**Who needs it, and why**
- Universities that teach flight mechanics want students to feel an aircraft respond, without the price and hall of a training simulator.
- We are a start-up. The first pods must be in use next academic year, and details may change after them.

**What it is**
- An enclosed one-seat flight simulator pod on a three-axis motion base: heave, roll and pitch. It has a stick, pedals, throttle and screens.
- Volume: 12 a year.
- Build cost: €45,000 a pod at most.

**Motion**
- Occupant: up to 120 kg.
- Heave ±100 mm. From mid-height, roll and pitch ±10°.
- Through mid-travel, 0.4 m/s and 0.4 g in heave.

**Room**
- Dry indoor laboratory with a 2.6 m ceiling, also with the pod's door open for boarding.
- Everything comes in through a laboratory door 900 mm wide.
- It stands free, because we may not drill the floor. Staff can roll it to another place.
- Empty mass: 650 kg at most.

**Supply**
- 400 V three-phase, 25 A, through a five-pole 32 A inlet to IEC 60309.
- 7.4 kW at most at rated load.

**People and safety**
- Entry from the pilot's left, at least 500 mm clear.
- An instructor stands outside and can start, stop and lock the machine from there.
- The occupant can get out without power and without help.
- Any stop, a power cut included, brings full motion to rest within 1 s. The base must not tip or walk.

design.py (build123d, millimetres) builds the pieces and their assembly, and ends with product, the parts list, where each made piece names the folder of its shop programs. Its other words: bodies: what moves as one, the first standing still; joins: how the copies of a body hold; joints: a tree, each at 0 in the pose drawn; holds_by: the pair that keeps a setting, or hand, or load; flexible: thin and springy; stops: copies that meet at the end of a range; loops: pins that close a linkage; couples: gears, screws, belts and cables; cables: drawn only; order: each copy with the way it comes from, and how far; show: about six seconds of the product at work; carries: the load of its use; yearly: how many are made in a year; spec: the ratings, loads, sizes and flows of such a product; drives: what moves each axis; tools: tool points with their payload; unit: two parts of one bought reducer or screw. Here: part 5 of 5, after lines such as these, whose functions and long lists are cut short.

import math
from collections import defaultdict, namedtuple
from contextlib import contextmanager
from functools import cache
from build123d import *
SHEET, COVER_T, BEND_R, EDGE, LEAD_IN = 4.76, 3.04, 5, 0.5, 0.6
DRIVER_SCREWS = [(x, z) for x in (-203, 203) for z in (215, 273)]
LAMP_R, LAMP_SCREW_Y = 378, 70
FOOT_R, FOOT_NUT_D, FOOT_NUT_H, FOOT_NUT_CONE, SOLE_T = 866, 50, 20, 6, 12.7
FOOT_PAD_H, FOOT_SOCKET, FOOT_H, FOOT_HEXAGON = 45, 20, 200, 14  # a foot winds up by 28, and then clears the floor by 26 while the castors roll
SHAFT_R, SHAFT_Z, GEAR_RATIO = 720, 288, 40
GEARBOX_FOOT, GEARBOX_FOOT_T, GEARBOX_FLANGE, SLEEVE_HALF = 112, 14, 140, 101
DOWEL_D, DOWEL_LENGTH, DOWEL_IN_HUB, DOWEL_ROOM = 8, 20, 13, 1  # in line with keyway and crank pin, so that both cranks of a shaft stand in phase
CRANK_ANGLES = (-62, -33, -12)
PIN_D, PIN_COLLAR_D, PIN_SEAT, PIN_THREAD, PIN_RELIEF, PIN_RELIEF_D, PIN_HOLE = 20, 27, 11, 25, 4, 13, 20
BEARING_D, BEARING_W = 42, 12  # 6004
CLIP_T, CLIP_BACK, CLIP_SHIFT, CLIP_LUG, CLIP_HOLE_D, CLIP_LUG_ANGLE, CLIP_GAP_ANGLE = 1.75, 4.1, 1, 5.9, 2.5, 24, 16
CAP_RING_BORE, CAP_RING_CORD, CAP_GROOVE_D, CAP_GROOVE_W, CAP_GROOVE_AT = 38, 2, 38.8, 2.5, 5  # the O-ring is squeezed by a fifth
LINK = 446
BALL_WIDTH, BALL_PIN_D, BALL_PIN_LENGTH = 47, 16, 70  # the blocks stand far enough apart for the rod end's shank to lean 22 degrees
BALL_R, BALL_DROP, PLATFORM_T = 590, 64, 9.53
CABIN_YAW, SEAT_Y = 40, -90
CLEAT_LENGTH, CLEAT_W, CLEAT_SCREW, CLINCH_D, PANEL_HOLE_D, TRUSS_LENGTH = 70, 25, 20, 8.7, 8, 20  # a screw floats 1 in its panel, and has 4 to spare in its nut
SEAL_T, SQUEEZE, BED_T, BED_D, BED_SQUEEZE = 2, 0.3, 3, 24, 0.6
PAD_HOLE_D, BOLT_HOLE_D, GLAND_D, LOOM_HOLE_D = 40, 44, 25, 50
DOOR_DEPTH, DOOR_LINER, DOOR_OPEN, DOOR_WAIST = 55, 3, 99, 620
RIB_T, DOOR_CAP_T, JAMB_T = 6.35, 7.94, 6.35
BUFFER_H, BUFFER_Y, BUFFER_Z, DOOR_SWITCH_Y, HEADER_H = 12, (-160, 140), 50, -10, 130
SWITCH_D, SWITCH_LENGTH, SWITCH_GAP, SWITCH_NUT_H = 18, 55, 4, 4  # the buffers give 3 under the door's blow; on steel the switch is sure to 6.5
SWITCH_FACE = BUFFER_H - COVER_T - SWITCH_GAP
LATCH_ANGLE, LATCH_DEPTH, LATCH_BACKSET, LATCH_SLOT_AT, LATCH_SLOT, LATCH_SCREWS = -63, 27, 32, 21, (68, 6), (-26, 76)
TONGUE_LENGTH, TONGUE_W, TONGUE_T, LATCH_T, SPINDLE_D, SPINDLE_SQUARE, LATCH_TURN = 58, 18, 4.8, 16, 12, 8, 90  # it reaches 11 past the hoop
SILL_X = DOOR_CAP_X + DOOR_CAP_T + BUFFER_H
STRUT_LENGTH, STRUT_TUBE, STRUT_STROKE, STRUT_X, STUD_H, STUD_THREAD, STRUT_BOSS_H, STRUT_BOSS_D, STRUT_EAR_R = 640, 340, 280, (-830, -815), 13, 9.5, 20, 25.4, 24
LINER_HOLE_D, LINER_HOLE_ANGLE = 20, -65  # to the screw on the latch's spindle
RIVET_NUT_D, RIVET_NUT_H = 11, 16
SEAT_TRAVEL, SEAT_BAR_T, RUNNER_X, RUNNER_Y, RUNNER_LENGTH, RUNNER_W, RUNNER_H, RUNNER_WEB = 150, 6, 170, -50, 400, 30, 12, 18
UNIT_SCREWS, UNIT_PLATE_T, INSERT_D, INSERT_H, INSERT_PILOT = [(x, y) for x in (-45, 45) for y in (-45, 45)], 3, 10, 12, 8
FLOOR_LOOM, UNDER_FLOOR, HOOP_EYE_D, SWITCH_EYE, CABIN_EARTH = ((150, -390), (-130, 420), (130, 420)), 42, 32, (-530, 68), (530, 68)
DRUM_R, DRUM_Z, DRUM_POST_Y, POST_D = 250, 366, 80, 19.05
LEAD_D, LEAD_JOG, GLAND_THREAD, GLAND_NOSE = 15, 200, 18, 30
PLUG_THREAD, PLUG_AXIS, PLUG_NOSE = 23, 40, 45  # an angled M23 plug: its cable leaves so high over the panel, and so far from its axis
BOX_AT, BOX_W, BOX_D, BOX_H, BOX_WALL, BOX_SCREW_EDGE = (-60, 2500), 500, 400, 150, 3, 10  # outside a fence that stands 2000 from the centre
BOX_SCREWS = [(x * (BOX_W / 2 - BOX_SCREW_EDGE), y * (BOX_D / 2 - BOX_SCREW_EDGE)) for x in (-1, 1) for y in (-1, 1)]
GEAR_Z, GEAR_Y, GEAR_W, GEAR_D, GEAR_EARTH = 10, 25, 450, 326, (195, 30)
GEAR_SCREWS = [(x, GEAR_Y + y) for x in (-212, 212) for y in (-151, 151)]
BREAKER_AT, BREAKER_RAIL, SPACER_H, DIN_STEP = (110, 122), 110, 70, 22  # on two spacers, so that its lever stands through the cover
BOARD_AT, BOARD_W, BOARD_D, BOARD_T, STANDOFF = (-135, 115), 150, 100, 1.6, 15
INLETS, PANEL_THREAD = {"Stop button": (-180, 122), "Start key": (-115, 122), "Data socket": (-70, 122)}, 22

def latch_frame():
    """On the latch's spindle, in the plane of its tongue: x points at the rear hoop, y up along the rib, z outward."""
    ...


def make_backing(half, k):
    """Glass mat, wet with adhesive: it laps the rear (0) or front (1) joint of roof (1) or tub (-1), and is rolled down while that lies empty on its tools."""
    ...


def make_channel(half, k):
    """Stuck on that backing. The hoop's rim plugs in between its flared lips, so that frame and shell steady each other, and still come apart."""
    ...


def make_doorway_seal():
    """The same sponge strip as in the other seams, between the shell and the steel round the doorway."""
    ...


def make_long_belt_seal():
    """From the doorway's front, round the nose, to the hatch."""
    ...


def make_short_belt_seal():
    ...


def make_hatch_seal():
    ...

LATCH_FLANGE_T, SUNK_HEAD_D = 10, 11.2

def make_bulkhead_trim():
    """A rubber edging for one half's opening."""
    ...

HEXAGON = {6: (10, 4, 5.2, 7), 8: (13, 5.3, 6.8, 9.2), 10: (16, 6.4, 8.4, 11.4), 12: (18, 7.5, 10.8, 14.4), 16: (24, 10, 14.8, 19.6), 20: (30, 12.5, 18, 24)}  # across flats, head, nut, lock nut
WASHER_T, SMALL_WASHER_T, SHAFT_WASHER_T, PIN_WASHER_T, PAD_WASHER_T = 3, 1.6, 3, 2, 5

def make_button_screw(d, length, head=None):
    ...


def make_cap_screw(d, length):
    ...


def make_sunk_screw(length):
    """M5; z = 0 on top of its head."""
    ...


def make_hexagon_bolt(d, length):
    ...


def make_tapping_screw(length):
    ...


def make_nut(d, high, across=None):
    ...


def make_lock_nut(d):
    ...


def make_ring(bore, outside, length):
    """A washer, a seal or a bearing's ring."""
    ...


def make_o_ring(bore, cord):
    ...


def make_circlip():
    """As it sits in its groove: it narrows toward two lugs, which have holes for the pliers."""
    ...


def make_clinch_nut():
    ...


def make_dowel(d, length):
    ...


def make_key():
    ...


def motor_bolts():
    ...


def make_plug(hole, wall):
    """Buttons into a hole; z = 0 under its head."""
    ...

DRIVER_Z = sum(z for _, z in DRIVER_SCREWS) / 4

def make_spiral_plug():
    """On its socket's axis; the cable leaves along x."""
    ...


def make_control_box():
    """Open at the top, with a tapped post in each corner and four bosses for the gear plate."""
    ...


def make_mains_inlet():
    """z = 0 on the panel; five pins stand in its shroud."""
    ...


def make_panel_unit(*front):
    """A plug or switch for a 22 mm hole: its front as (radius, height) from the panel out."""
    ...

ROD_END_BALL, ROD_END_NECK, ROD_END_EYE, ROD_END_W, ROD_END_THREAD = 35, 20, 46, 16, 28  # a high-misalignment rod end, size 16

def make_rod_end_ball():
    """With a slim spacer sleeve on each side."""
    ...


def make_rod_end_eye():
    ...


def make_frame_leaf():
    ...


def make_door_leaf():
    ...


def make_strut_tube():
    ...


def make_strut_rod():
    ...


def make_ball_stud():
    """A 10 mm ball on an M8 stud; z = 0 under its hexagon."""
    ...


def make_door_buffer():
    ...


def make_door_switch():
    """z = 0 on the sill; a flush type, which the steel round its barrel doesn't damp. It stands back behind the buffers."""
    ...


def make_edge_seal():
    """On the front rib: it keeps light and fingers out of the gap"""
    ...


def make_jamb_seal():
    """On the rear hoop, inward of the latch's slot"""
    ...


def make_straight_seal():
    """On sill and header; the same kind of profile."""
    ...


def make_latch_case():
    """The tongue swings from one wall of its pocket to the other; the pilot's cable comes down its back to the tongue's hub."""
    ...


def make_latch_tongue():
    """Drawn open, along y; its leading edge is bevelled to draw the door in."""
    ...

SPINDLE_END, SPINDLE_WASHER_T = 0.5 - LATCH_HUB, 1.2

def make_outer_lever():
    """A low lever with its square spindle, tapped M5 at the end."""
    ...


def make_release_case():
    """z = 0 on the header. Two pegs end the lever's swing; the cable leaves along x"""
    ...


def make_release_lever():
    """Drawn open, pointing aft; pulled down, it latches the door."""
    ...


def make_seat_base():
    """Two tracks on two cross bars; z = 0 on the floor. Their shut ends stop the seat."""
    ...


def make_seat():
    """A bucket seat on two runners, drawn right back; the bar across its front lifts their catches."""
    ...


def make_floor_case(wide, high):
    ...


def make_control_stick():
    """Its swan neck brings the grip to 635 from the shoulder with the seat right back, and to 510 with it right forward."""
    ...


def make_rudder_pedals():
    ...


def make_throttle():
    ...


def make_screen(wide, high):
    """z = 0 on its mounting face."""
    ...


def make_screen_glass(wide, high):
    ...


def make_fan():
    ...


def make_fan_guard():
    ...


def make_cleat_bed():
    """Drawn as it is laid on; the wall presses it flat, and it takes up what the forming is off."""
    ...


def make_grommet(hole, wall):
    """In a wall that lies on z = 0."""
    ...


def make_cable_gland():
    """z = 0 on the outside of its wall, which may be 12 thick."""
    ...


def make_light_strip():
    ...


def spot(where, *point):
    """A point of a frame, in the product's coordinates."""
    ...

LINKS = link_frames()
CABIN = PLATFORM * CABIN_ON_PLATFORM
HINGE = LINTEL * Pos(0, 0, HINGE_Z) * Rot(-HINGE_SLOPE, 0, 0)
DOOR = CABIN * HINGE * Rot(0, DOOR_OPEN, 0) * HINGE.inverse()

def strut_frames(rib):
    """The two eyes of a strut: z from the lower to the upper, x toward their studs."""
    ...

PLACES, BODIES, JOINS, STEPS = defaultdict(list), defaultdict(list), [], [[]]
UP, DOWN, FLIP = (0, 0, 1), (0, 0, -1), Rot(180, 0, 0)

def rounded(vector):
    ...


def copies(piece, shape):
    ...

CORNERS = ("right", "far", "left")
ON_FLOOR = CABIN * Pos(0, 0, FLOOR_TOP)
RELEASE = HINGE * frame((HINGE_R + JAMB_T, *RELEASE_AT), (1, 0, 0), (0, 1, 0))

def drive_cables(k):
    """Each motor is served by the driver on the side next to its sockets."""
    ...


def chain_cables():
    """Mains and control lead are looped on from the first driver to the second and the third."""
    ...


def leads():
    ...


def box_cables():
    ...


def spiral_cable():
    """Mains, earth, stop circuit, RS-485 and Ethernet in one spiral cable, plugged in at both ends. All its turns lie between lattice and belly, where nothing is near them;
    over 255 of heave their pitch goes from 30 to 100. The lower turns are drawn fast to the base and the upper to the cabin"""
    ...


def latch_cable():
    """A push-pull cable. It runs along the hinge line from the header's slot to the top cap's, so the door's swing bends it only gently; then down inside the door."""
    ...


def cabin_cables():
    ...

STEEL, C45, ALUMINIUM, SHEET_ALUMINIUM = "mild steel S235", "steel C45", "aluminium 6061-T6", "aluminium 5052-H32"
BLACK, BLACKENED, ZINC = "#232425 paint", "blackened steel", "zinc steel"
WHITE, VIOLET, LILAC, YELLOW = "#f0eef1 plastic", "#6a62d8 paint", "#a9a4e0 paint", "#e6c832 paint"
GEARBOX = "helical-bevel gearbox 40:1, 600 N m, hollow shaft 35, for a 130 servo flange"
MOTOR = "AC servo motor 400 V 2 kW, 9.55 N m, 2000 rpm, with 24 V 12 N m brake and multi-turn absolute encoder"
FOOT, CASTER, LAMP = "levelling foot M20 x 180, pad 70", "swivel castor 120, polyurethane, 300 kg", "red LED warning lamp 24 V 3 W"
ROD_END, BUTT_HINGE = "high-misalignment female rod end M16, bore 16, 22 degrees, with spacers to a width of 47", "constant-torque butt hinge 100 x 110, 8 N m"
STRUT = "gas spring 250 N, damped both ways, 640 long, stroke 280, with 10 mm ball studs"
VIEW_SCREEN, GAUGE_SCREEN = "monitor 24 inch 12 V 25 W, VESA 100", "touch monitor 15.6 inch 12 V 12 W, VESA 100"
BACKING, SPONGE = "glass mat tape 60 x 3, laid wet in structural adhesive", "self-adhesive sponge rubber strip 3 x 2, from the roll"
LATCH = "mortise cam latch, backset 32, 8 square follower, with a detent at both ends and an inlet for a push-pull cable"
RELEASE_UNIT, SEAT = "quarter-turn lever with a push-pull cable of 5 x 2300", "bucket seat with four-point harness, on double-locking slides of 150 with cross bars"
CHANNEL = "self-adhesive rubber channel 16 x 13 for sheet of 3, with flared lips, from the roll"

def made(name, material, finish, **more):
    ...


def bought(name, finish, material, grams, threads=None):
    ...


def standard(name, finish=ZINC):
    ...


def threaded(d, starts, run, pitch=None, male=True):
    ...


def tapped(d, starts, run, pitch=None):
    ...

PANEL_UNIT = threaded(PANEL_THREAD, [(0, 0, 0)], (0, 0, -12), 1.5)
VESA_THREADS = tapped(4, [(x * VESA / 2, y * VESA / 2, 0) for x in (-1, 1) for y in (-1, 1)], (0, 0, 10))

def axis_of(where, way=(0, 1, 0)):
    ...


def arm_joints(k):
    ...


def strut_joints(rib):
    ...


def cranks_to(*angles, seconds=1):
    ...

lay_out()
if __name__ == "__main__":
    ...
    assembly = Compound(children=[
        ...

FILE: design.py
        *copies("Spiral plug", make_spiral_plug()),  # Spiral plug
        *copies("Control box", make_control_box()),  # Control box
        *copies("Mains inlet", make_mains_inlet()),  # Mains inlet
        *copies("Data socket", make_panel_unit((14, 0), (14, 4), (11, 4), (11, 14), (8, 14), (8, 4), (0, 4))),  # Data socket
        *copies("Start key", make_panel_unit((15, 0), (15, 9), (10, 12), (10, 20), (0, 20))),  # Start key
        *copies("Stop button", make_panel_unit((15, 0), (15, 10), (9, 10), (9, 18), (20, 18), (20, 30, 8), (0, 30))),  # Stop button
        *copies("Panel nut", make_nut(PANEL_THREAD, 5, 27)),  # Panel nut
        *copies("Key", make_key()),  # Key
        *copies("Bearing outer ring", make_ring(27, BEARING_D, BEARING_W)),  # Bearing outer ring
        *copies("Bearing inner ring", make_ring(PIN_D, 27, BEARING_W)),  # Bearing inner ring
        *copies("Circlip", make_circlip()),  # Circlip
        *copies("Cap ring", make_o_ring(CAP_RING_BORE, CAP_RING_CORD)),  # Cap ring
        *copies("Rod end ball", make_rod_end_ball()),  # Rod end ball
        *copies("Rod end eye", make_rod_end_eye()),  # Rod end eye
        *copies("Ball pin", make_dowel(BALL_PIN_D, BALL_PIN_LENGTH)),  # Ball pin
        *copies("Crank dowel", make_dowel(DOWEL_D, DOWEL_LENGTH)),  # Crank dowel
        *copies("Seat", make_seat()),  # Seat
        *copies("Seat base", make_seat_base()),  # Seat base
        *copies("Control stick", make_control_stick()),  # Control stick
        *copies("Rudder pedals", make_rudder_pedals()),  # Rudder pedals
        *copies("Throttle", make_throttle()),  # Throttle
        *copies("Computer", make_floor_case(300, 260)),  # Computer
        *copies("Speaker", make_floor_case(140, 200)),  # Speaker
        *copies("Junction box", make_floor_case(160, 110)),  # Junction box
        *copies("View screen", make_screen(540, 325)),  # View screen
        *copies("View screen glass", make_screen_glass(540, 325)),  # View screen glass
        *copies("Gauge screen", make_screen(370, 230)),  # Gauge screen
        *copies("Gauge screen glass", make_screen_glass(370, 230)),  # Gauge screen glass
        *copies("Fan", make_fan()),  # Fan
        *copies("Fan guard", make_fan_guard()),  # Fan guard
        *copies("Light strip", make_light_strip()),  # Light strip
        *copies("Door buffer", make_door_buffer()),  # Door buffer
        *copies("Door switch", make_door_switch()),  # Door switch
        *copies("Switch nut", make_nut(SWITCH_D, SWITCH_NUT_H, 24)),  # Switch nut
        *copies("Liner plug", make_plug(LINER_HOLE_D, DOOR_LINER)),  # Liner plug
        *copies("Edge seal", make_edge_seal()),  # Edge seal
        *copies("Jamb seal", make_jamb_seal()),  # Jamb seal

        *copies("Straight seal", make_straight_seal()),  # Straight seal
        *copies("Latch case", make_latch_case()),  # Latch case
        *copies("Latch tongue", make_latch_tongue()),  # Latch tongue
        *copies("Outer lever", make_outer_lever()),  # Outer lever
        *copies("Release case", make_release_case()),  # Release case
        *copies("Release lever", make_release_lever()),  # Release lever
        *copies("Door leaf", make_door_leaf()),  # Door leaf
        *copies("Frame leaf", make_frame_leaf()),  # Frame leaf
        *copies("Strut tube", make_strut_tube()),  # Strut tube
        *copies("Strut rod", make_strut_rod()),  # Strut rod
        *copies("Ball stud", make_ball_stud()),  # Ball stud
        *copies("Truss screw", make_button_screw(6, TRUSS_LENGTH, (18, 4, 4))),  # Truss screw
        *copies("Sealing washer", make_ring(6.4, 17, SEAL_T)),  # Sealing washer
        *copies("Cleat bed", make_cleat_bed()),  # Cleat bed
        *copies("Rear tub backing", make_backing(-1, 0)),  # Rear tub backing
        *copies("Front tub backing", make_backing(-1, 1)),  # Front tub backing
        *copies("Rear roof backing", make_backing(1, 0)),  # Rear roof backing
        *copies("Front roof backing", make_backing(1, 1)),  # Front roof backing
        *copies("Rear tub channel", make_channel(-1, 0)),  # Rear tub channel
        *copies("Front tub channel", make_channel(-1, 1)),  # Front tub channel
        *copies("Rear roof channel", make_channel(1, 0)),  # Rear roof channel
        *copies("Front roof channel", make_channel(1, 1)),  # Front roof channel
        *copies("Long belt seal", make_long_belt_seal()),  # Long belt seal
        *copies("Short belt seal", make_short_belt_seal()),  # Short belt seal
        *copies("Hatch seal", make_hatch_seal()),  # Hatch seal
        *copies("Doorway seal", make_doorway_seal()),  # Doorway seal
        *copies("Bulkhead trim", make_bulkhead_trim()),  # Bulkhead trim
        *copies("Hoop grommet", make_grommet(HOOP_EYE_D, COVER_T)),  # Hoop grommet
        *copies("Cable gland", make_cable_gland()),  # Cable gland
        *copies("Gland nut", make_nut(GLAND_D, 6, 32)),  # Gland nut
        *copies("Clinch nut", make_clinch_nut()),  # Clinch nut
        *copies("Wood insert", make_ring(5, INSERT_D, INSERT_H)),  # Wood insert
        *copies("Rivet nut", make_ring(8, RIVET_NUT_D, RIVET_NUT_H)),  # Rivet nut
        *copies("Standoff", make_ring(3, 4.2, STANDOFF)),  # Standoff
        *copies("Screw M3x6", make_button_screw(3, 6)),  # Screw M3x6
        *copies("Screw M4x10", make_button_screw(4, 10)),  # Screw M4x10
        *copies("Screw M5x6, thread lock", make_button_screw(5, 6)),  # Screw M5x6, thread lock
        *copies("Screw M5x8", make_button_screw(5, 8)),  # Screw M5x8
        *copies("Screw M5x10", make_button_screw(5, 10)),  # Screw M5x10
        *copies("Screw M5x12", make_button_screw(5, 12)),  # Screw M5x12
        *copies("Screw M5x16", make_button_screw(5, 16)),  # Screw M5x16
        *copies("Screw M6x12", make_button_screw(6, 12)),  # Screw M6x12
        *copies("Screw M6x16", make_button_screw(6, 16)),  # Screw M6x16
        *copies("Screw M6x20", make_button_screw(6, 20)),  # Screw M6x20
        *copies("Screw M8x16", make_button_screw(8, 16)),  # Screw M8x16
        *copies("Screw M8x20", make_button_screw(8, 20)),  # Screw M8x20
        *copies("Screw M8x25", make_button_screw(8, 25)),  # Screw M8x25
        *copies("Screw M8x35", make_button_screw(8, 35)),  # Screw M8x35
        *copies("Screw M8x80", make_button_screw(8, 80)),  # Screw M8x80
        *copies("Screw M10x30", make_button_screw(10, 30)),  # Screw M10x30
        *copies("Black screw M8x25", make_button_screw(8, 25)),  # Black screw M8x25
        *copies("Cap screw M5x10", make_cap_screw(5, 10)),  # Cap screw M5x10
        *copies("Sunk screw M5x16", make_sunk_screw(16)),  # Sunk screw M5x16
        *copies("Cap screw M8x25", make_cap_screw(8, 25)),  # Cap screw M8x25
        *copies("Bolt M10x110", make_hexagon_bolt(10, 110)),  # Bolt M10x110
        *copies("Bolt M12x30", make_hexagon_bolt(12, 30)),  # Bolt M12x30
        *copies("Bolt M16x35", make_hexagon_bolt(16, 35)),  # Bolt M16x35
        *copies("Tapping screw 13", make_tapping_screw(13)),  # Tapping screw 13
        *copies("Tapping screw 38", make_tapping_screw(38)),  # Tapping screw 38
        *copies("Lock nut M6", make_lock_nut(6)),  # Lock nut M6
        *copies("Lock nut M8", make_lock_nut(8)),  # Lock nut M8
        *copies("Lock nut M10", make_lock_nut(10)),  # Lock nut M10
        *copies("Lock nut M16", make_lock_nut(16)),  # Lock nut M16
        *copies("Nut M20", make_nut(20, HEXAGON[20][2])),  # Nut M20
        *copies("Washer M6", make_ring(6.4, 12, SMALL_WASHER_T)),  # Washer M6
        *copies("Washer M16", make_ring(17, 30, WASHER_T)),  # Washer M16
        *copies("Shaft washer", make_ring(11, 34, SHAFT_WASHER_T)),  # Shaft washer
        *copies("Pad washer", make_ring(13, 35, PAD_WASHER_T)),  # Pad washer
        *copies("Pin washer", make_ring(8.4, 24, PIN_WASHER_T)),  # Pin washer
        *copies("Spindle washer", make_ring(5.3, 15, SPINDLE_WASHER_T)),  # Spindle washer
    ])

product = {
    "name": "Flight simulator pod on a three-axis motion base",
    "yearly": 12,
    "pieces": {
        **made("Side plate", STEEL, BLACK),
        **made("Cheek", STEEL, BLACK),
        **made("Bottom plate", STEEL, BLACK),
        **made("Lattice cover", STEEL, BLACK),
        **made("Corner cover", STEEL, BLACK),
        **made("Slope cover", STEEL, BLACK),
        **made("Inlet cover", STEEL, BLACK),
        **made("Gear plate", STEEL, ZINC),
        **made("Socket stand", STEEL, BLACK),
        **made("Sole", STEEL, BLACK),
        **made("Bearer", ALUMINIUM, BLACK),
        **made("Foot nut", STEEL, BLACKENED, threads=tapped(20, [(0, 0, 0)], (0, 0, FOOT_NUT_H))),
        **made("Foot collar", STEEL, BLACKENED),
        **made("Cheek stay", ALUMINIUM, BLACK),
        **made("Drum post", ALUMINIUM, BLACK),
        **made("Controller board", "FR4", "green plastic"),
        **made("Crank shaft", C45, BLACKENED),
        **made("Hub", C45, BLACKENED),
        **made("Crank", STEEL, BLACK),
        **made("Crank pin", C45, BLACKENED),
        **made("Knuckle", ALUMINIUM, BLACK),
        **made("Knuckle cap", ALUMINIUM, BLACK),
        **made("Link plate", STEEL, BLACK),
        **made("Link spacer", ALUMINIUM, BLACK),
        **made("Ball block", ALUMINIUM, BLACK),
        **made("Platform plate", STEEL, BLACK),
        **made("Platform beam", STEEL, BLACK),
        **made("Rod end keeper", STEEL, BLACK),
        **made("Nose tub", "ABS", WHITE, inside=VIOLET),
        **made("Middle tub", "ABS", WHITE, inside=VIOLET),
        **made("Tail tub", "ABS", WHITE, inside=VIOLET),
        **made("Nose roof", "ABS", WHITE, inside=VIOLET),
        **made("Middle roof", "ABS", WHITE, inside=VIOLET),
        **made("Tail roof", "ABS", WHITE, inside=VIOLET),
        **made("Hatch", "ABS", WHITE),
        **made("Grille", "PA12", "#d4d2d2 plastic"),
        **made("Fan shroud", "PA12", "#d4d2d2 plastic"),
        **made("Flat cleat", STEEL, ZINC),
        **made("Belt cleat", STEEL, ZINC),
        **made("Step cleat", STEEL, ZINC),
        **made("Jamb cleat", STEEL, ZINC),
        **made("Rail", STEEL, LILAC),
        **made("Door rail", STEEL, LILAC),
        **made("Pad", STEEL, BLACK),
        **made("Rear hoop", STEEL, LILAC),
        **made("Front hoop", STEEL, LILAC),
        **made("Roof bar", STEEL, LILAC),
        **made("Header", STEEL, LILAC),
        **made("Sill", STEEL, LILAC, threads=tapped(SWITCH_D, [(SILL_X, DOOR_SWITCH_Y, BUFFER_Z)], (JAMB_T, 0, 0), 1)),
        **made("Jamb lip", STEEL, LILAC),
        **made("Strut boss", STEEL, LILAC),
        **made("Tub boss", STEEL, LILAC),
        **made("Floor", "plywood", "dark grey paint"),
        **made("Tread", STEEL, BLACK),
        **made("Bulkhead", "plywood", VIOLET),
        **made("Screen rack", STEEL, BLACK),
        **made("Rack leg", STEEL, BLACK),
        **made("Console", STEEL, BLACK),
        **made("Door skin", "ABS", WHITE),
        **made("Door liner", "ABS", "#dfe4e2 plastic"),
        **made("Rear rib", SHEET_ALUMINIUM, YELLOW),
        **made("Front rib", SHEET_ALUMINIUM, YELLOW),
        **made("Top cap", SHEET_ALUMINIUM, YELLOW),
        **made("Bottom cap", SHEET_ALUMINIUM, YELLOW),
        **made("Strut arm", "stainless steel 304", "stainless steel"),
        **made("Door pull", "PA12", "#d4d2d2 plastic"),
        **made("Switch target", STEEL, ZINC),
        "Gearbox case": bought(GEARBOX, "#2b2c2e paint", "cast iron", 15000, tapped(8, [(-GEARBOX_FLANGE, y, z) for y, z in motor_bolts()], (16, 0, 0))),
        "Output sleeve": bought(GEARBOX, BLACKENED, "steel", 4900),
        "Input pinion": bought(GEARBOX, "steel", "steel", 420),
        "Pinion bearing": bought(GEARBOX, "steel", "steel", 300),
        "Output bearing": bought(GEARBOX, "steel", "steel", 550),
        "Output seal": bought(GEARBOX, "black rubber", "rubber NBR", 25),
        "Motor housing": bought(MOTOR, BLACK, "aluminium", 2600),
        "Motor stator": bought(MOTOR, "copper", "steel", 4300),
        "Motor rotor": bought(MOTOR, "steel", "steel", 2600),
        "Motor front bearing": bought(MOTOR, "steel", "steel", 130),
        "Motor rear bearing": bought(MOTOR, "steel", "steel", 110),
        "Motor brake": bought(MOTOR, ZINC, "steel", 1400),
        "Motor encoder": bought(MOTOR, "black plastic", "PC", 60),
        "Foot pad": bought(FOOT, "black plastic", "PA6", 170),
        "Foot stem": bought(FOOT, ZINC, "steel", 430, threaded(20, [(0, 0, FOOT_PAD_H)], (0, 0, FOOT_H - FOOT_HEXAGON - FOOT_PAD_H))),
        "Cheek plug": bought("blanking plug for a hole of 20 in plate of 9.5", "black rubber", "rubber EPDM", 5),
        "Caster fork": bought(CASTER, BLACK, "steel", 950),
        "Caster wheel": bought(CASTER, "grey paint", "aluminium", 480),
        "Caster tyre": bought(CASTER, "#9c4a50 plastic", "TPU", 150),
        "Lamp holder": bought(LAMP, "black plastic", "PC", 130, tapped(5, [(0, s * LAMP_SCREW_Y, 0) for s in (-1, 1)], (0, 0, 15))),
        "Lamp lens": bought(LAMP, "#e8584e plastic", "PC", 35),
        "Servo driver": bought("servo driver 3 x 400 V 2 kW, 6 A rated, 15 A peak, with quick stop, safe torque off, alarm contact, speed-dependent brake output, RS-485 and loop-through plugs", "dark grey paint", "aluminium", 2600, tapped(6, [(x, 0, z - DRIVER_Z) for x, z in DRIVER_SCREWS], (0, 12, 0))),
        "Braking resistor": bought("finned braking resistor 100 ohm 300 W with thermal cut-out and earth terminal", "#b9bbc4 paint", "aluminium", 2400, threaded(8, [(0, s * DRUM_POST_Y, 0) for s in (-1, 1)], (0, 0, -12))),
        "Mounting rail": bought("DIN rail EN 60715 35 x 7.5", ZINC, "steel", 140),
        "Breaker rail": bought("DIN rail EN 60715 35 x 7.5, short", ZINC, "steel", 38),
        "Hexagon spacer": bought("hexagon spacer M5 x 70, male and female", ZINC, "steel", 30, threaded(5, [(0, 0, 0)], (0, 0, -8)) + tapped(5, [(0, 0, SPACER_H)], (0, 0, -10))),
        "Breaker": bought("four-pole circuit breaker 400 V C25 with 30 mA type B residual-current trip, lockable, for DIN rail", "light grey plastic", "PA6", 520),
        "Contactor": bought("three-pole contactor 400 V 32 A, coil 24 V, mirror contact, for DIN rail", "dark grey plastic", "PA6", 480),
        "Safety relay": bought("two-channel safety relay 24 V with instant and delayed contacts, for DIN rail", "yellow plastic", "PA6", 320),
        "Power supply": bought("power supply 230 V to 24 V 10 A for DIN rail, 63 x 125.2 x 113.5", "aluminium", "aluminium", 950),
        "Buffer module": bought("capacitor buffer module 24 V for DIN rail, 1.2 s at 5 A, with a signal for a power cut", "aluminium", "aluminium", 740),
        "Terminal block": bought("two-tier terminal block 24 x 4 mm2 for DIN rail, with a fuse of 10 A for the cabin", "grey plastic", "PA6", 240),
        "Mains filter": bought("three-phase mains filter with neutral, 400 V 32 A", "steel", "steel", 900),
        "Earth terminal": bought("ring terminal M6 for 4 mm2", "brass", "brass", 3),
        "Cabin socket": bought("hybrid panel connector M23 with an M25 stem, 250 V 16 A, with earth, signal and Ethernet poles; its live side has the sleeves", "chrome", "zinc", 75,
                               threaded(GLAND_D, [(0, 0, 0)], (0, 0, -GLAND_THREAD), 1.5) + threaded(PLUG_THREAD, [(0, 0, 4)], (0, 0, 12), 1)),
        "Spiral plug": bought("angled hybrid plug M23, 250 V 16 A, moulded onto the spiral cable", "black plastic", "PA6", 90, tapped(PLUG_THREAD, [(0, 0, 6)], (0, 0, 10), 1)),
        "Control box": bought("desk case 500 x 400 x 150 for a front panel and a mounting plate", "dark grey plastic", "ABS", 1600,
                              tapped(5, [(x, y, BOX_H) for x, y in BOX_SCREWS], (0, 0, -16)) + tapped(5, [(x, y, GEAR_Z) for x, y in GEAR_SCREWS], (0, 0, BOX_WALL - GEAR_Z))),
        "Mains inlet": bought("mains inlet IEC 60309, 400 V 32 A, five poles", "red plastic", "PA6", 190),
        "Data socket": bought("RJ45 panel socket, M22", "black plastic", "PA6", 30, PANEL_UNIT),
        "Start key": bought("key switch 24 V 3 A, M22", "chrome", "zinc", 80, PANEL_UNIT),
        "Stop button": bought("emergency stop button 24 V 3 A, two break contacts, M22", "red plastic", "PA6", 70, PANEL_UNIT),
        "Panel nut": bought("lock nut M22 x 1.5", "black plastic", "PA6", 3, tapped(PANEL_THREAD, [(0, 0, 0)], (0, 0, 5), 1.5)),
        "Key": bought("parallel key DIN 6885 A 10 x 8 x 70", "steel", "steel", 42),
        "Bearing outer ring": {"bought": "BEARING 6004"},
        "Bearing inner ring": {"bought": "BEARING 6004"},
        "Circlip": {**bought(f"internal circlip DIN 472 {BEARING_D} x {CLIP_T}", BLACKENED, "spring steel", 5.4), "flexible": True},
        "Cap ring": {"bought": f"ORING {CAP_RING_BORE}x{CAP_RING_CORD}"},
        "Rod end ball": bought(ROD_END, "steel", "steel", 125),
        "Rod end eye": bought(ROD_END, ZINC, "steel", 180, tapped(16, [(0, 0, BALL_DROP)], (0, 0, -ROD_END_THREAD))),
        "Ball pin": {"bought": "ISO2338 16x70"},
        "Crank dowel": {"bought": "ISO2338 8x20"},
        "Seat": bought(SEAT, "#23222e plastic", "PP", 13000),
        "Seat base": bought(SEAT, BLACK, "steel", 3600),
        "Control stick": bought("swan-neck flight stick with centring springs and Hall sensors, USB 5 V", "black plastic", "aluminium", 2200),
        "Rudder pedals": bought("rudder pedals with centring spring and Hall sensors, USB 5 V", "black paint", "aluminium", 3200),
        "Throttle": bought("throttle quadrant with friction lock and Hall sensor, USB 5 V", "black plastic", "ABS", 700),
        "Computer": bought("computer 230 V 300 W with four video outputs", "black paint", "steel", 4500),
        "Speaker": bought("active speaker, USB 5 V 4 W", "black plastic", "ABS", 1100),
        "Junction box": bought("fused distribution box 230 V 6 A with 12 V 15 A supply and stop-circuit terminals", "light grey plastic", "ABS", 1400),
        "View screen": bought(VIEW_SCREEN, "black plastic", "ABS", 2400, VESA_THREADS),
        "View screen glass": bought(VIEW_SCREEN, "#6fb4ff plastic", "glass", 500),
        "Gauge screen": bought(GAUGE_SCREEN, "black plastic", "ABS", 1200, VESA_THREADS),
        "Gauge screen glass": bought(GAUGE_SCREEN, "#1c2a4a plastic", "glass", 250),
        "Fan": bought("fan 120 x 25, 12 V 6 W, 170 m3/h", "black plastic", "PBT-GF30", 170),
        "Fan guard": bought("wire finger guard 120", "chrome", "steel", 45),
        "Light strip": bought("LED strip 12 V 6 W, blue-violet, self-adhesive", "#7a6cff plastic", "PC", 45),
        "Door buffer": bought("rubber buffer 20 x 12 with M6 stud", "black rubber", "rubber NR", 10, threaded(6, [(0, 0, 0)], (0, 0, -6))),
        "Door switch": bought("inductive safety switch 24 V, two channels, for flush mounting, 8 mm on steel, M18 x 1", "chrome", "brass", 60, threaded(SWITCH_D, [(0, 0, SWITCH_FACE)], (0, 0, -SWITCH_LENGTH), 1)),
        "Switch nut": bought("thin nut M18 x 1", "chrome", "brass", 8, tapped(SWITCH_D, [(0, 0, 0)], (0, 0, SWITCH_NUT_H), 1)),
        "Liner plug": bought("blanking plug for a hole of 20 in sheet of 3", "light grey rubber", "rubber EPDM", 3),
        "Edge seal": bought("self-adhesive hollow seal 12 x 18, from the roll", "black rubber", "rubber EPDM", 120),
        "Jamb seal": bought("self-adhesive hollow seal 12 x 6, from the roll", "black rubber", "rubber EPDM", 55),
        "Straight seal": bought("self-adhesive hollow seal 12 x 14, from the roll", "black rubber", "rubber EPDM", 50),
        "Latch case": bought(LATCH, ZINC, "zinc", 250, tapped(5, [(LATCH_BACKSET, y, 0) for y in LATCH_SCREWS], (-LATCH_FLANGE_T, 0, 0))),
        "Latch tongue": bought(LATCH, "stainless steel", "stainless steel 304", 50),
        "Outer lever": bought("low latch lever with 8 square spindle", "aluminium", "zinc", 110, tapped(5, [(0, 0, SPINDLE_END)], (0, 0, 16))),
        "Release case": bought(RELEASE_UNIT, "black paint", "aluminium", 120),
        "Release lever": bought(RELEASE_UNIT, "red paint", "aluminium", 55),
        "Door leaf": bought(BUTT_HINGE, "stainless steel", "stainless steel 304", 135),
        "Frame leaf": bought(BUTT_HINGE, "stainless steel", "stainless steel 304", 175),
        "Strut tube": bought(STRUT, "black paint", "steel", 200),
        "Strut rod": bought(STRUT, "chrome", "steel", 150),
        "Ball stud": bought(STRUT, BLACKENED, "steel", 11, threaded(8, [(0, 0, 0)], (0, 0, -STUD_THREAD))),
        "Truss screw": bought("truss head screw M6 x 20", "stainless steel", "stainless steel 304", 10, threaded(6, [(0, 0, 0)], (0, 0, -TRUSS_LENGTH))),
        "Sealing washer": bought("rubber washer 6.4 x 17 x 2", "grey rubber", "rubber EPDM", 0.5),
        "Cleat bed": bought("bed of structural polyurethane adhesive, 24 across", "grey rubber", "rubber", 2),
        "Rear tub backing": bought(BACKING, VIOLET, "fabric", 480),
        "Front tub backing": bought(BACKING, VIOLET, "fabric", 480),
        "Rear roof backing": bought(BACKING, VIOLET, "fabric", 560),
        "Front roof backing": bought(BACKING, VIOLET, "fabric", 560),
        "Rear tub channel": bought(CHANNEL, "black rubber", "rubber EPDM", 330),
        "Front tub channel": bought(CHANNEL, "black rubber", "rubber EPDM", 330),
        "Rear roof channel": bought(CHANNEL, "black rubber", "rubber EPDM", 380),
        "Front roof channel": bought(CHANNEL, "black rubber", "rubber EPDM", 380),
        "Long belt seal": bought(SPONGE, "black rubber", "foam", 11),
        "Short belt seal": bought(SPONGE, "black rubber", "foam", 2),
        "Hatch seal": bought(SPONGE, "black rubber", "foam", 10),
        "Doorway seal": bought(SPONGE, "black rubber", "foam", 12),
        "Bulkhead trim": bought("self-adhesive U edging for a panel of 6, from the roll", "black rubber", "rubber EPDM", 70),
        "Hoop grommet": bought("open grommet for a hole of 32 in sheet of 3", "black rubber", "rubber EPDM", 5),
        "Cable gland": bought("cable gland M25 x 1.5 with a long thread, for 11 to 17", "black plastic", "PA6", 20, threaded(GLAND_D, [(0, 0, 0)], (0, 0, -GLAND_THREAD), 1.5)),
        "Gland nut": bought("lock nut M25 x 1.5", "black plastic", "PA6", 3, tapped(GLAND_D, [(0, 0, 0)], (0, 0, 6), 1.5)),
        "Clinch nut": standard("CLINCH M6"),
        "Wood insert": bought("screw-in insert for wood M5, 10 x 12", ZINC, "steel", 4, tapped(5, [(0, 0, 0)], (0, 0, INSERT_H)) + threaded(INSERT_D, [(0, 0, 0)], (0, 0, INSERT_H), -3.5)),
        "Rivet nut": bought("flush-head rivet nut M8, 11 x 16", ZINC, "steel", 6, tapped(8, [(0, 0, 0)], (0, 0, RIVET_NUT_H))),
        "Standoff": {"bought": "STANDOFF M3x15"},
        "Screw M3x6": standard("ISO7380 M3x6"),
        "Screw M4x10": standard("ISO7380 M4x10"),
        "Screw M5x6, thread lock": standard("ISO7380 M5x6"),
        "Screw M5x8": standard("ISO7380 M5x8"),
        "Screw M5x10": standard("ISO7380 M5x10"),
        "Screw M5x12": standard("ISO7380 M5x12"),
        "Screw M5x16": standard("ISO7380 M5x16"),
        "Screw M6x12": standard("ISO7380 M6x12"),
        "Screw M6x16": standard("ISO7380 M6x16"),
        "Screw M6x20": standard("ISO7380 M6x20"),
        "Screw M8x16": standard("ISO7380 M8x16"),
        "Screw M8x20": standard("ISO7380 M8x20"),
        "Screw M8x25": standard("ISO7380 M8x25"),
        "Screw M8x35": standard("ISO7380 M8x35"),
        "Screw M8x80": standard("ISO7380 M8x80"),
        "Screw M10x30": standard("ISO7380 M10x30"),
        "Black screw M8x25": standard("ISO7380 M8x25", BLACKENED),
        "Cap screw M5x10": standard("ISO4762 M5x10"),
        "Sunk screw M5x16": standard("ISO10642 M5x16"),
        "Cap screw M8x25": standard("ISO4762 M8x25"),
        "Bolt M10x110": standard("ISO4017 M10x110"),
        "Bolt M12x30": standard("ISO4017 M12x30"),
        "Bolt M16x35": standard("ISO4017 M16x35"),
        "Tapping screw 13": standard("TAPPING 4.2x13"),
        "Tapping screw 38": standard("TAPPING 4.2x38"),
        "Lock nut M6": standard("ISO7040 M6"),
        "Lock nut M8": standard("ISO7040 M8"),
        "Lock nut M10": standard("ISO7040 M10"),
        "Lock nut M16": standard("ISO7040 M16"),
        "Nut M20": standard("ISO4032 M20"),
        "Washer M6": standard("ISO7089 M6"),
        "Washer M16": standard("ISO7089 M16"),
        "Shaft washer": bought("large washer DIN 440, 11 x 34 x 3", ZINC, "steel", 19),
        "Pad washer": bought("hardened heavy washer DIN 6340, 13 x 35 x 5", ZINC, "steel", 32),
        "Pin washer": bought("large washer ISO 7093, 8.4 x 24 x 2", ZINC, "steel", 6),
        "Spindle washer": bought("large washer ISO 7093, 5.3 x 15 x 1.2", ZINC, "steel", 1.5),
    },
    "bodies": dict(BODIES),
    "joins": JOINS,
    # With two cranks at 60 and one at -70 a rod end leans 15.1 degrees out of its plane, and 17.9 with that crank fallen to dead centre; it allows 22.
    # The struts hold the door open with 30 N m to spare, and let it go at 14 degrees. The hinges' 16 N m of friction leave under 2 J for the buffers.
    # The latch keeps it shut, and is worked without power: from outside by its lever, from the seat by the lever on the header, 590 from the shoulder at most.
    # The instructor shuts the door; 50 N at the pull open it.
    "joints": [*[joint for k in range(3) for joint in arm_joints(k)],
               {"name": "rod end", "type": "ball", "on": "right link", "moves": "platform", **axis_of(LINKS[0] * Pos(0, 0, LINK))},
               {"name": "door", "type": "hinge", "on": "platform", "moves": "door", **axis_of(CABIN * HINGE), "range": [-DOOR_OPEN, 0], "holds_by": ["Strut tube-1", "Strut rod-1"]},
               {"name": "latch", "type": "hinge", "on": "door", "moves": "latch", **axis_of(DOOR * latch_frame(), DOWN), "range": [0, LATCH_TURN], "holds_by": ["Latch tongue-1", "Latch case-1"]},
               {"name": "release", "type": "hinge", "on": "platform", "moves": "release", **axis_of(CABIN * RELEASE, UP), "range": [0, LATCH_TURN]},
               {"name": "seat", "type": "slide", "on": "platform", "moves": "seat", **axis_of(ON_FLOOR * Pos(0, SEAT_Y, SEAT_BAR_T)), "range": [0, SEAT_TRAVEL], "holds_by": ["Seat-1", "Seat base-1"]},
               *strut_joints(0), *strut_joints(1)],
    "loops": [*[{"between": [f"{CORNERS[k]} link", "platform"], "type": "ball", **axis_of(LINKS[k] * Pos(0, 0, LINK))} for k in (1, 2)],
              *[{"between": [f"{name} strut rod", "door"], "type": "ball", **axis_of(strut_frames(rib)[1], (1, 0, 0))} for rib, name in enumerate(("rear", "front"))]],
    # The open door ends at the stop inside both gas springs, the shut door on both buffers; one of each is named
    "stops": [{"joint": "door", "at": 0, "between": ["Strut rod-1", "Strut tube-1"]}, {"joint": "rear strut", "at": 0, "between": ["Strut rod-1", "Strut tube-1"]},
              {"joint": "door", "at": -DOOR_OPEN, "between": ["Bottom cap-1", "Door buffer-1"]},
              *[{"joint": "latch", "at": end, "between": ["Latch tongue-1", "Latch case-1"]} for end in (0, LATCH_TURN)],
              *[{"joint": "release", "at": end, "between": ["Release lever-1", "Release case-1"]} for end in (0, LATCH_TURN)],
              *[{"joint": "seat", "at": end, "between": ["Seat-1", "Seat base-1"]} for end in (0, SEAT_TRAVEL)]],
    "couples": [*[{"follows": f"{corner} rotor", "drive": f"{corner} crank", "ratio": GEAR_RATIO, "between": [f"Input pinion-{k + 1}", f"Output sleeve-{k + 1}"], "unit": True} for k, corner in enumerate(CORNERS)],
                {"follows": "latch", "drive": "release", "ratio": 1, "cable": True}],
    # 9.55 N m x 40 x 0.94 rated; the drivers hold the peak to the gearbox's 600; 2000 rpm / 40. The brake holds 480, against 240 at the worst pose, and slips before the gearbox is hurt.
    # In flight the controller keeps heave under 0.5 m/s and 0.5 g, and tilt under 40 deg/s and 200 deg/s2. A stop ramps each crank at 600 deg/s2, 0.5 s from full speed:
    "drives": [{"joint": f"{corner} crank", "by": [f"Motor stator-{k + 1}", f"Motor rotor-{k + 1}"], "rated": 360, "peak": 600, "speed": 300, "brake": True} for k, corner in enumerate(CORNERS)],
    "tools": [{"on": "Seat-1", "at": rounded(spot(ON_FLOOR, 0, SEAT_Y - 30, 400)), "payload_kg": 120}],
    "carries": [{"on": ["Seat-1"], "newtons": 1200}],
    # Rails. 3 x 400 V 25 A (17 kVA): in the control box the mains inlet, breaker, filter and both contactors in series; then the mains lead (4 x 4 mm2), looped through the three
    #   servo drivers. They draw 15 A a phase at rated load (6.7 kW at a power factor of 0.65), and 24 A at the torque limit.
    #   230 V from one phase, ahead of the contactors: the 24 V supply, with its own fuse; and through a fuse of 10 A the cabin lead and the spiral cable (3 x 2.5 mm2)
    #   to the junction box, which fuses the cabin at 6 A.
    #   24 V 10 A from the supply, held up by the buffer module: safety relay, contactor coils, controller board, and by the control lead the drivers' logic and brake outputs;
    #   4.7 A in all. 5 V 0.5 A on the board. 12 V 15 A from the junction box.
    # Each motor (6 A rated, 10 A at the torque limit): its servo driver, 4 x 1.5 mm2 screened. Each encoder: the same driver, 5 V and data; it counts turns, so nothing is homed.
    # Each brake (24 V 0.75 A): its own driver's brake output, across a varistor, which shuts it once the crank stands. A driver whose power stage has tripped still reads its encoder:
    #   it brakes a sinking crank at once (the lightest foot keeps 500 N), and lets a rising one run out under the cabin's weight first (1000 N).
    # Each braking resistor: its driver's chopper. Lamps: Q1 of the board, by a pair in the control lead that is tapped at each driver.
    # Both stop buttons, the door switch, the drivers' alarm contacts and the buffer's signal of a power cut: the safety relay's two channels; the key in the control box restarts it.
    #   Its instant contacts start the ramp in every driver, as a silent board does too; in a power cut the drivers brake on their own link capacitors and on what the motors give back.
    #   After 0.8 s, within the buffer's 1.2, its delayed contacts open safe torque off, brakes and contactors.
    # Board to drivers (control lead) and to the computer (cabin lead): RS-485. Data socket to computer: Ethernet. Stick, pedals, throttle, speakers: USB.
    # Fan, light strip and screens, these from one to the next: the junction box's 12 V. Video: from the computer.
    # Earth: from the inlet to studs on the box's cover and gear plate; through the mains lead to the drivers and a stud on the bottom plate, and on to the socket's stand; through each driver to its motor
    #   and its resistor; through cabin lead and spiral cable to a stud on the cabin's frame.
    # Each run of leads with one way is drawn as one cable, without its ties
    "cables": [*box_cables(), *leads(), *chain_cables(), *[cable for k in range(3) for cable in drive_cables(k)], spiral_cable(), *cabin_cables(), latch_cable()],
    "order": STEPS[0],
    "show": [{"move": {"door": -DOOR_OPEN}, "seconds": 1.2}, {"move": {"release": LATCH_TURN}, "seconds": 0.3}, cranks_to(45, 45, 45), cranks_to(-35, 25, 35), cranks_to(35, -25, -35, seconds=1.2),
             cranks_to(-25, 45, -10), cranks_to(25, -45, 20), cranks_to(*CRANK_ANGLES), {"move": {"release": 0}, "seconds": 0.3}, {"move": {"door": 0}, "seconds": 1.2}],
    "spec": {"grams": 505000,
             "volts": 400, "watts": 7400},
}
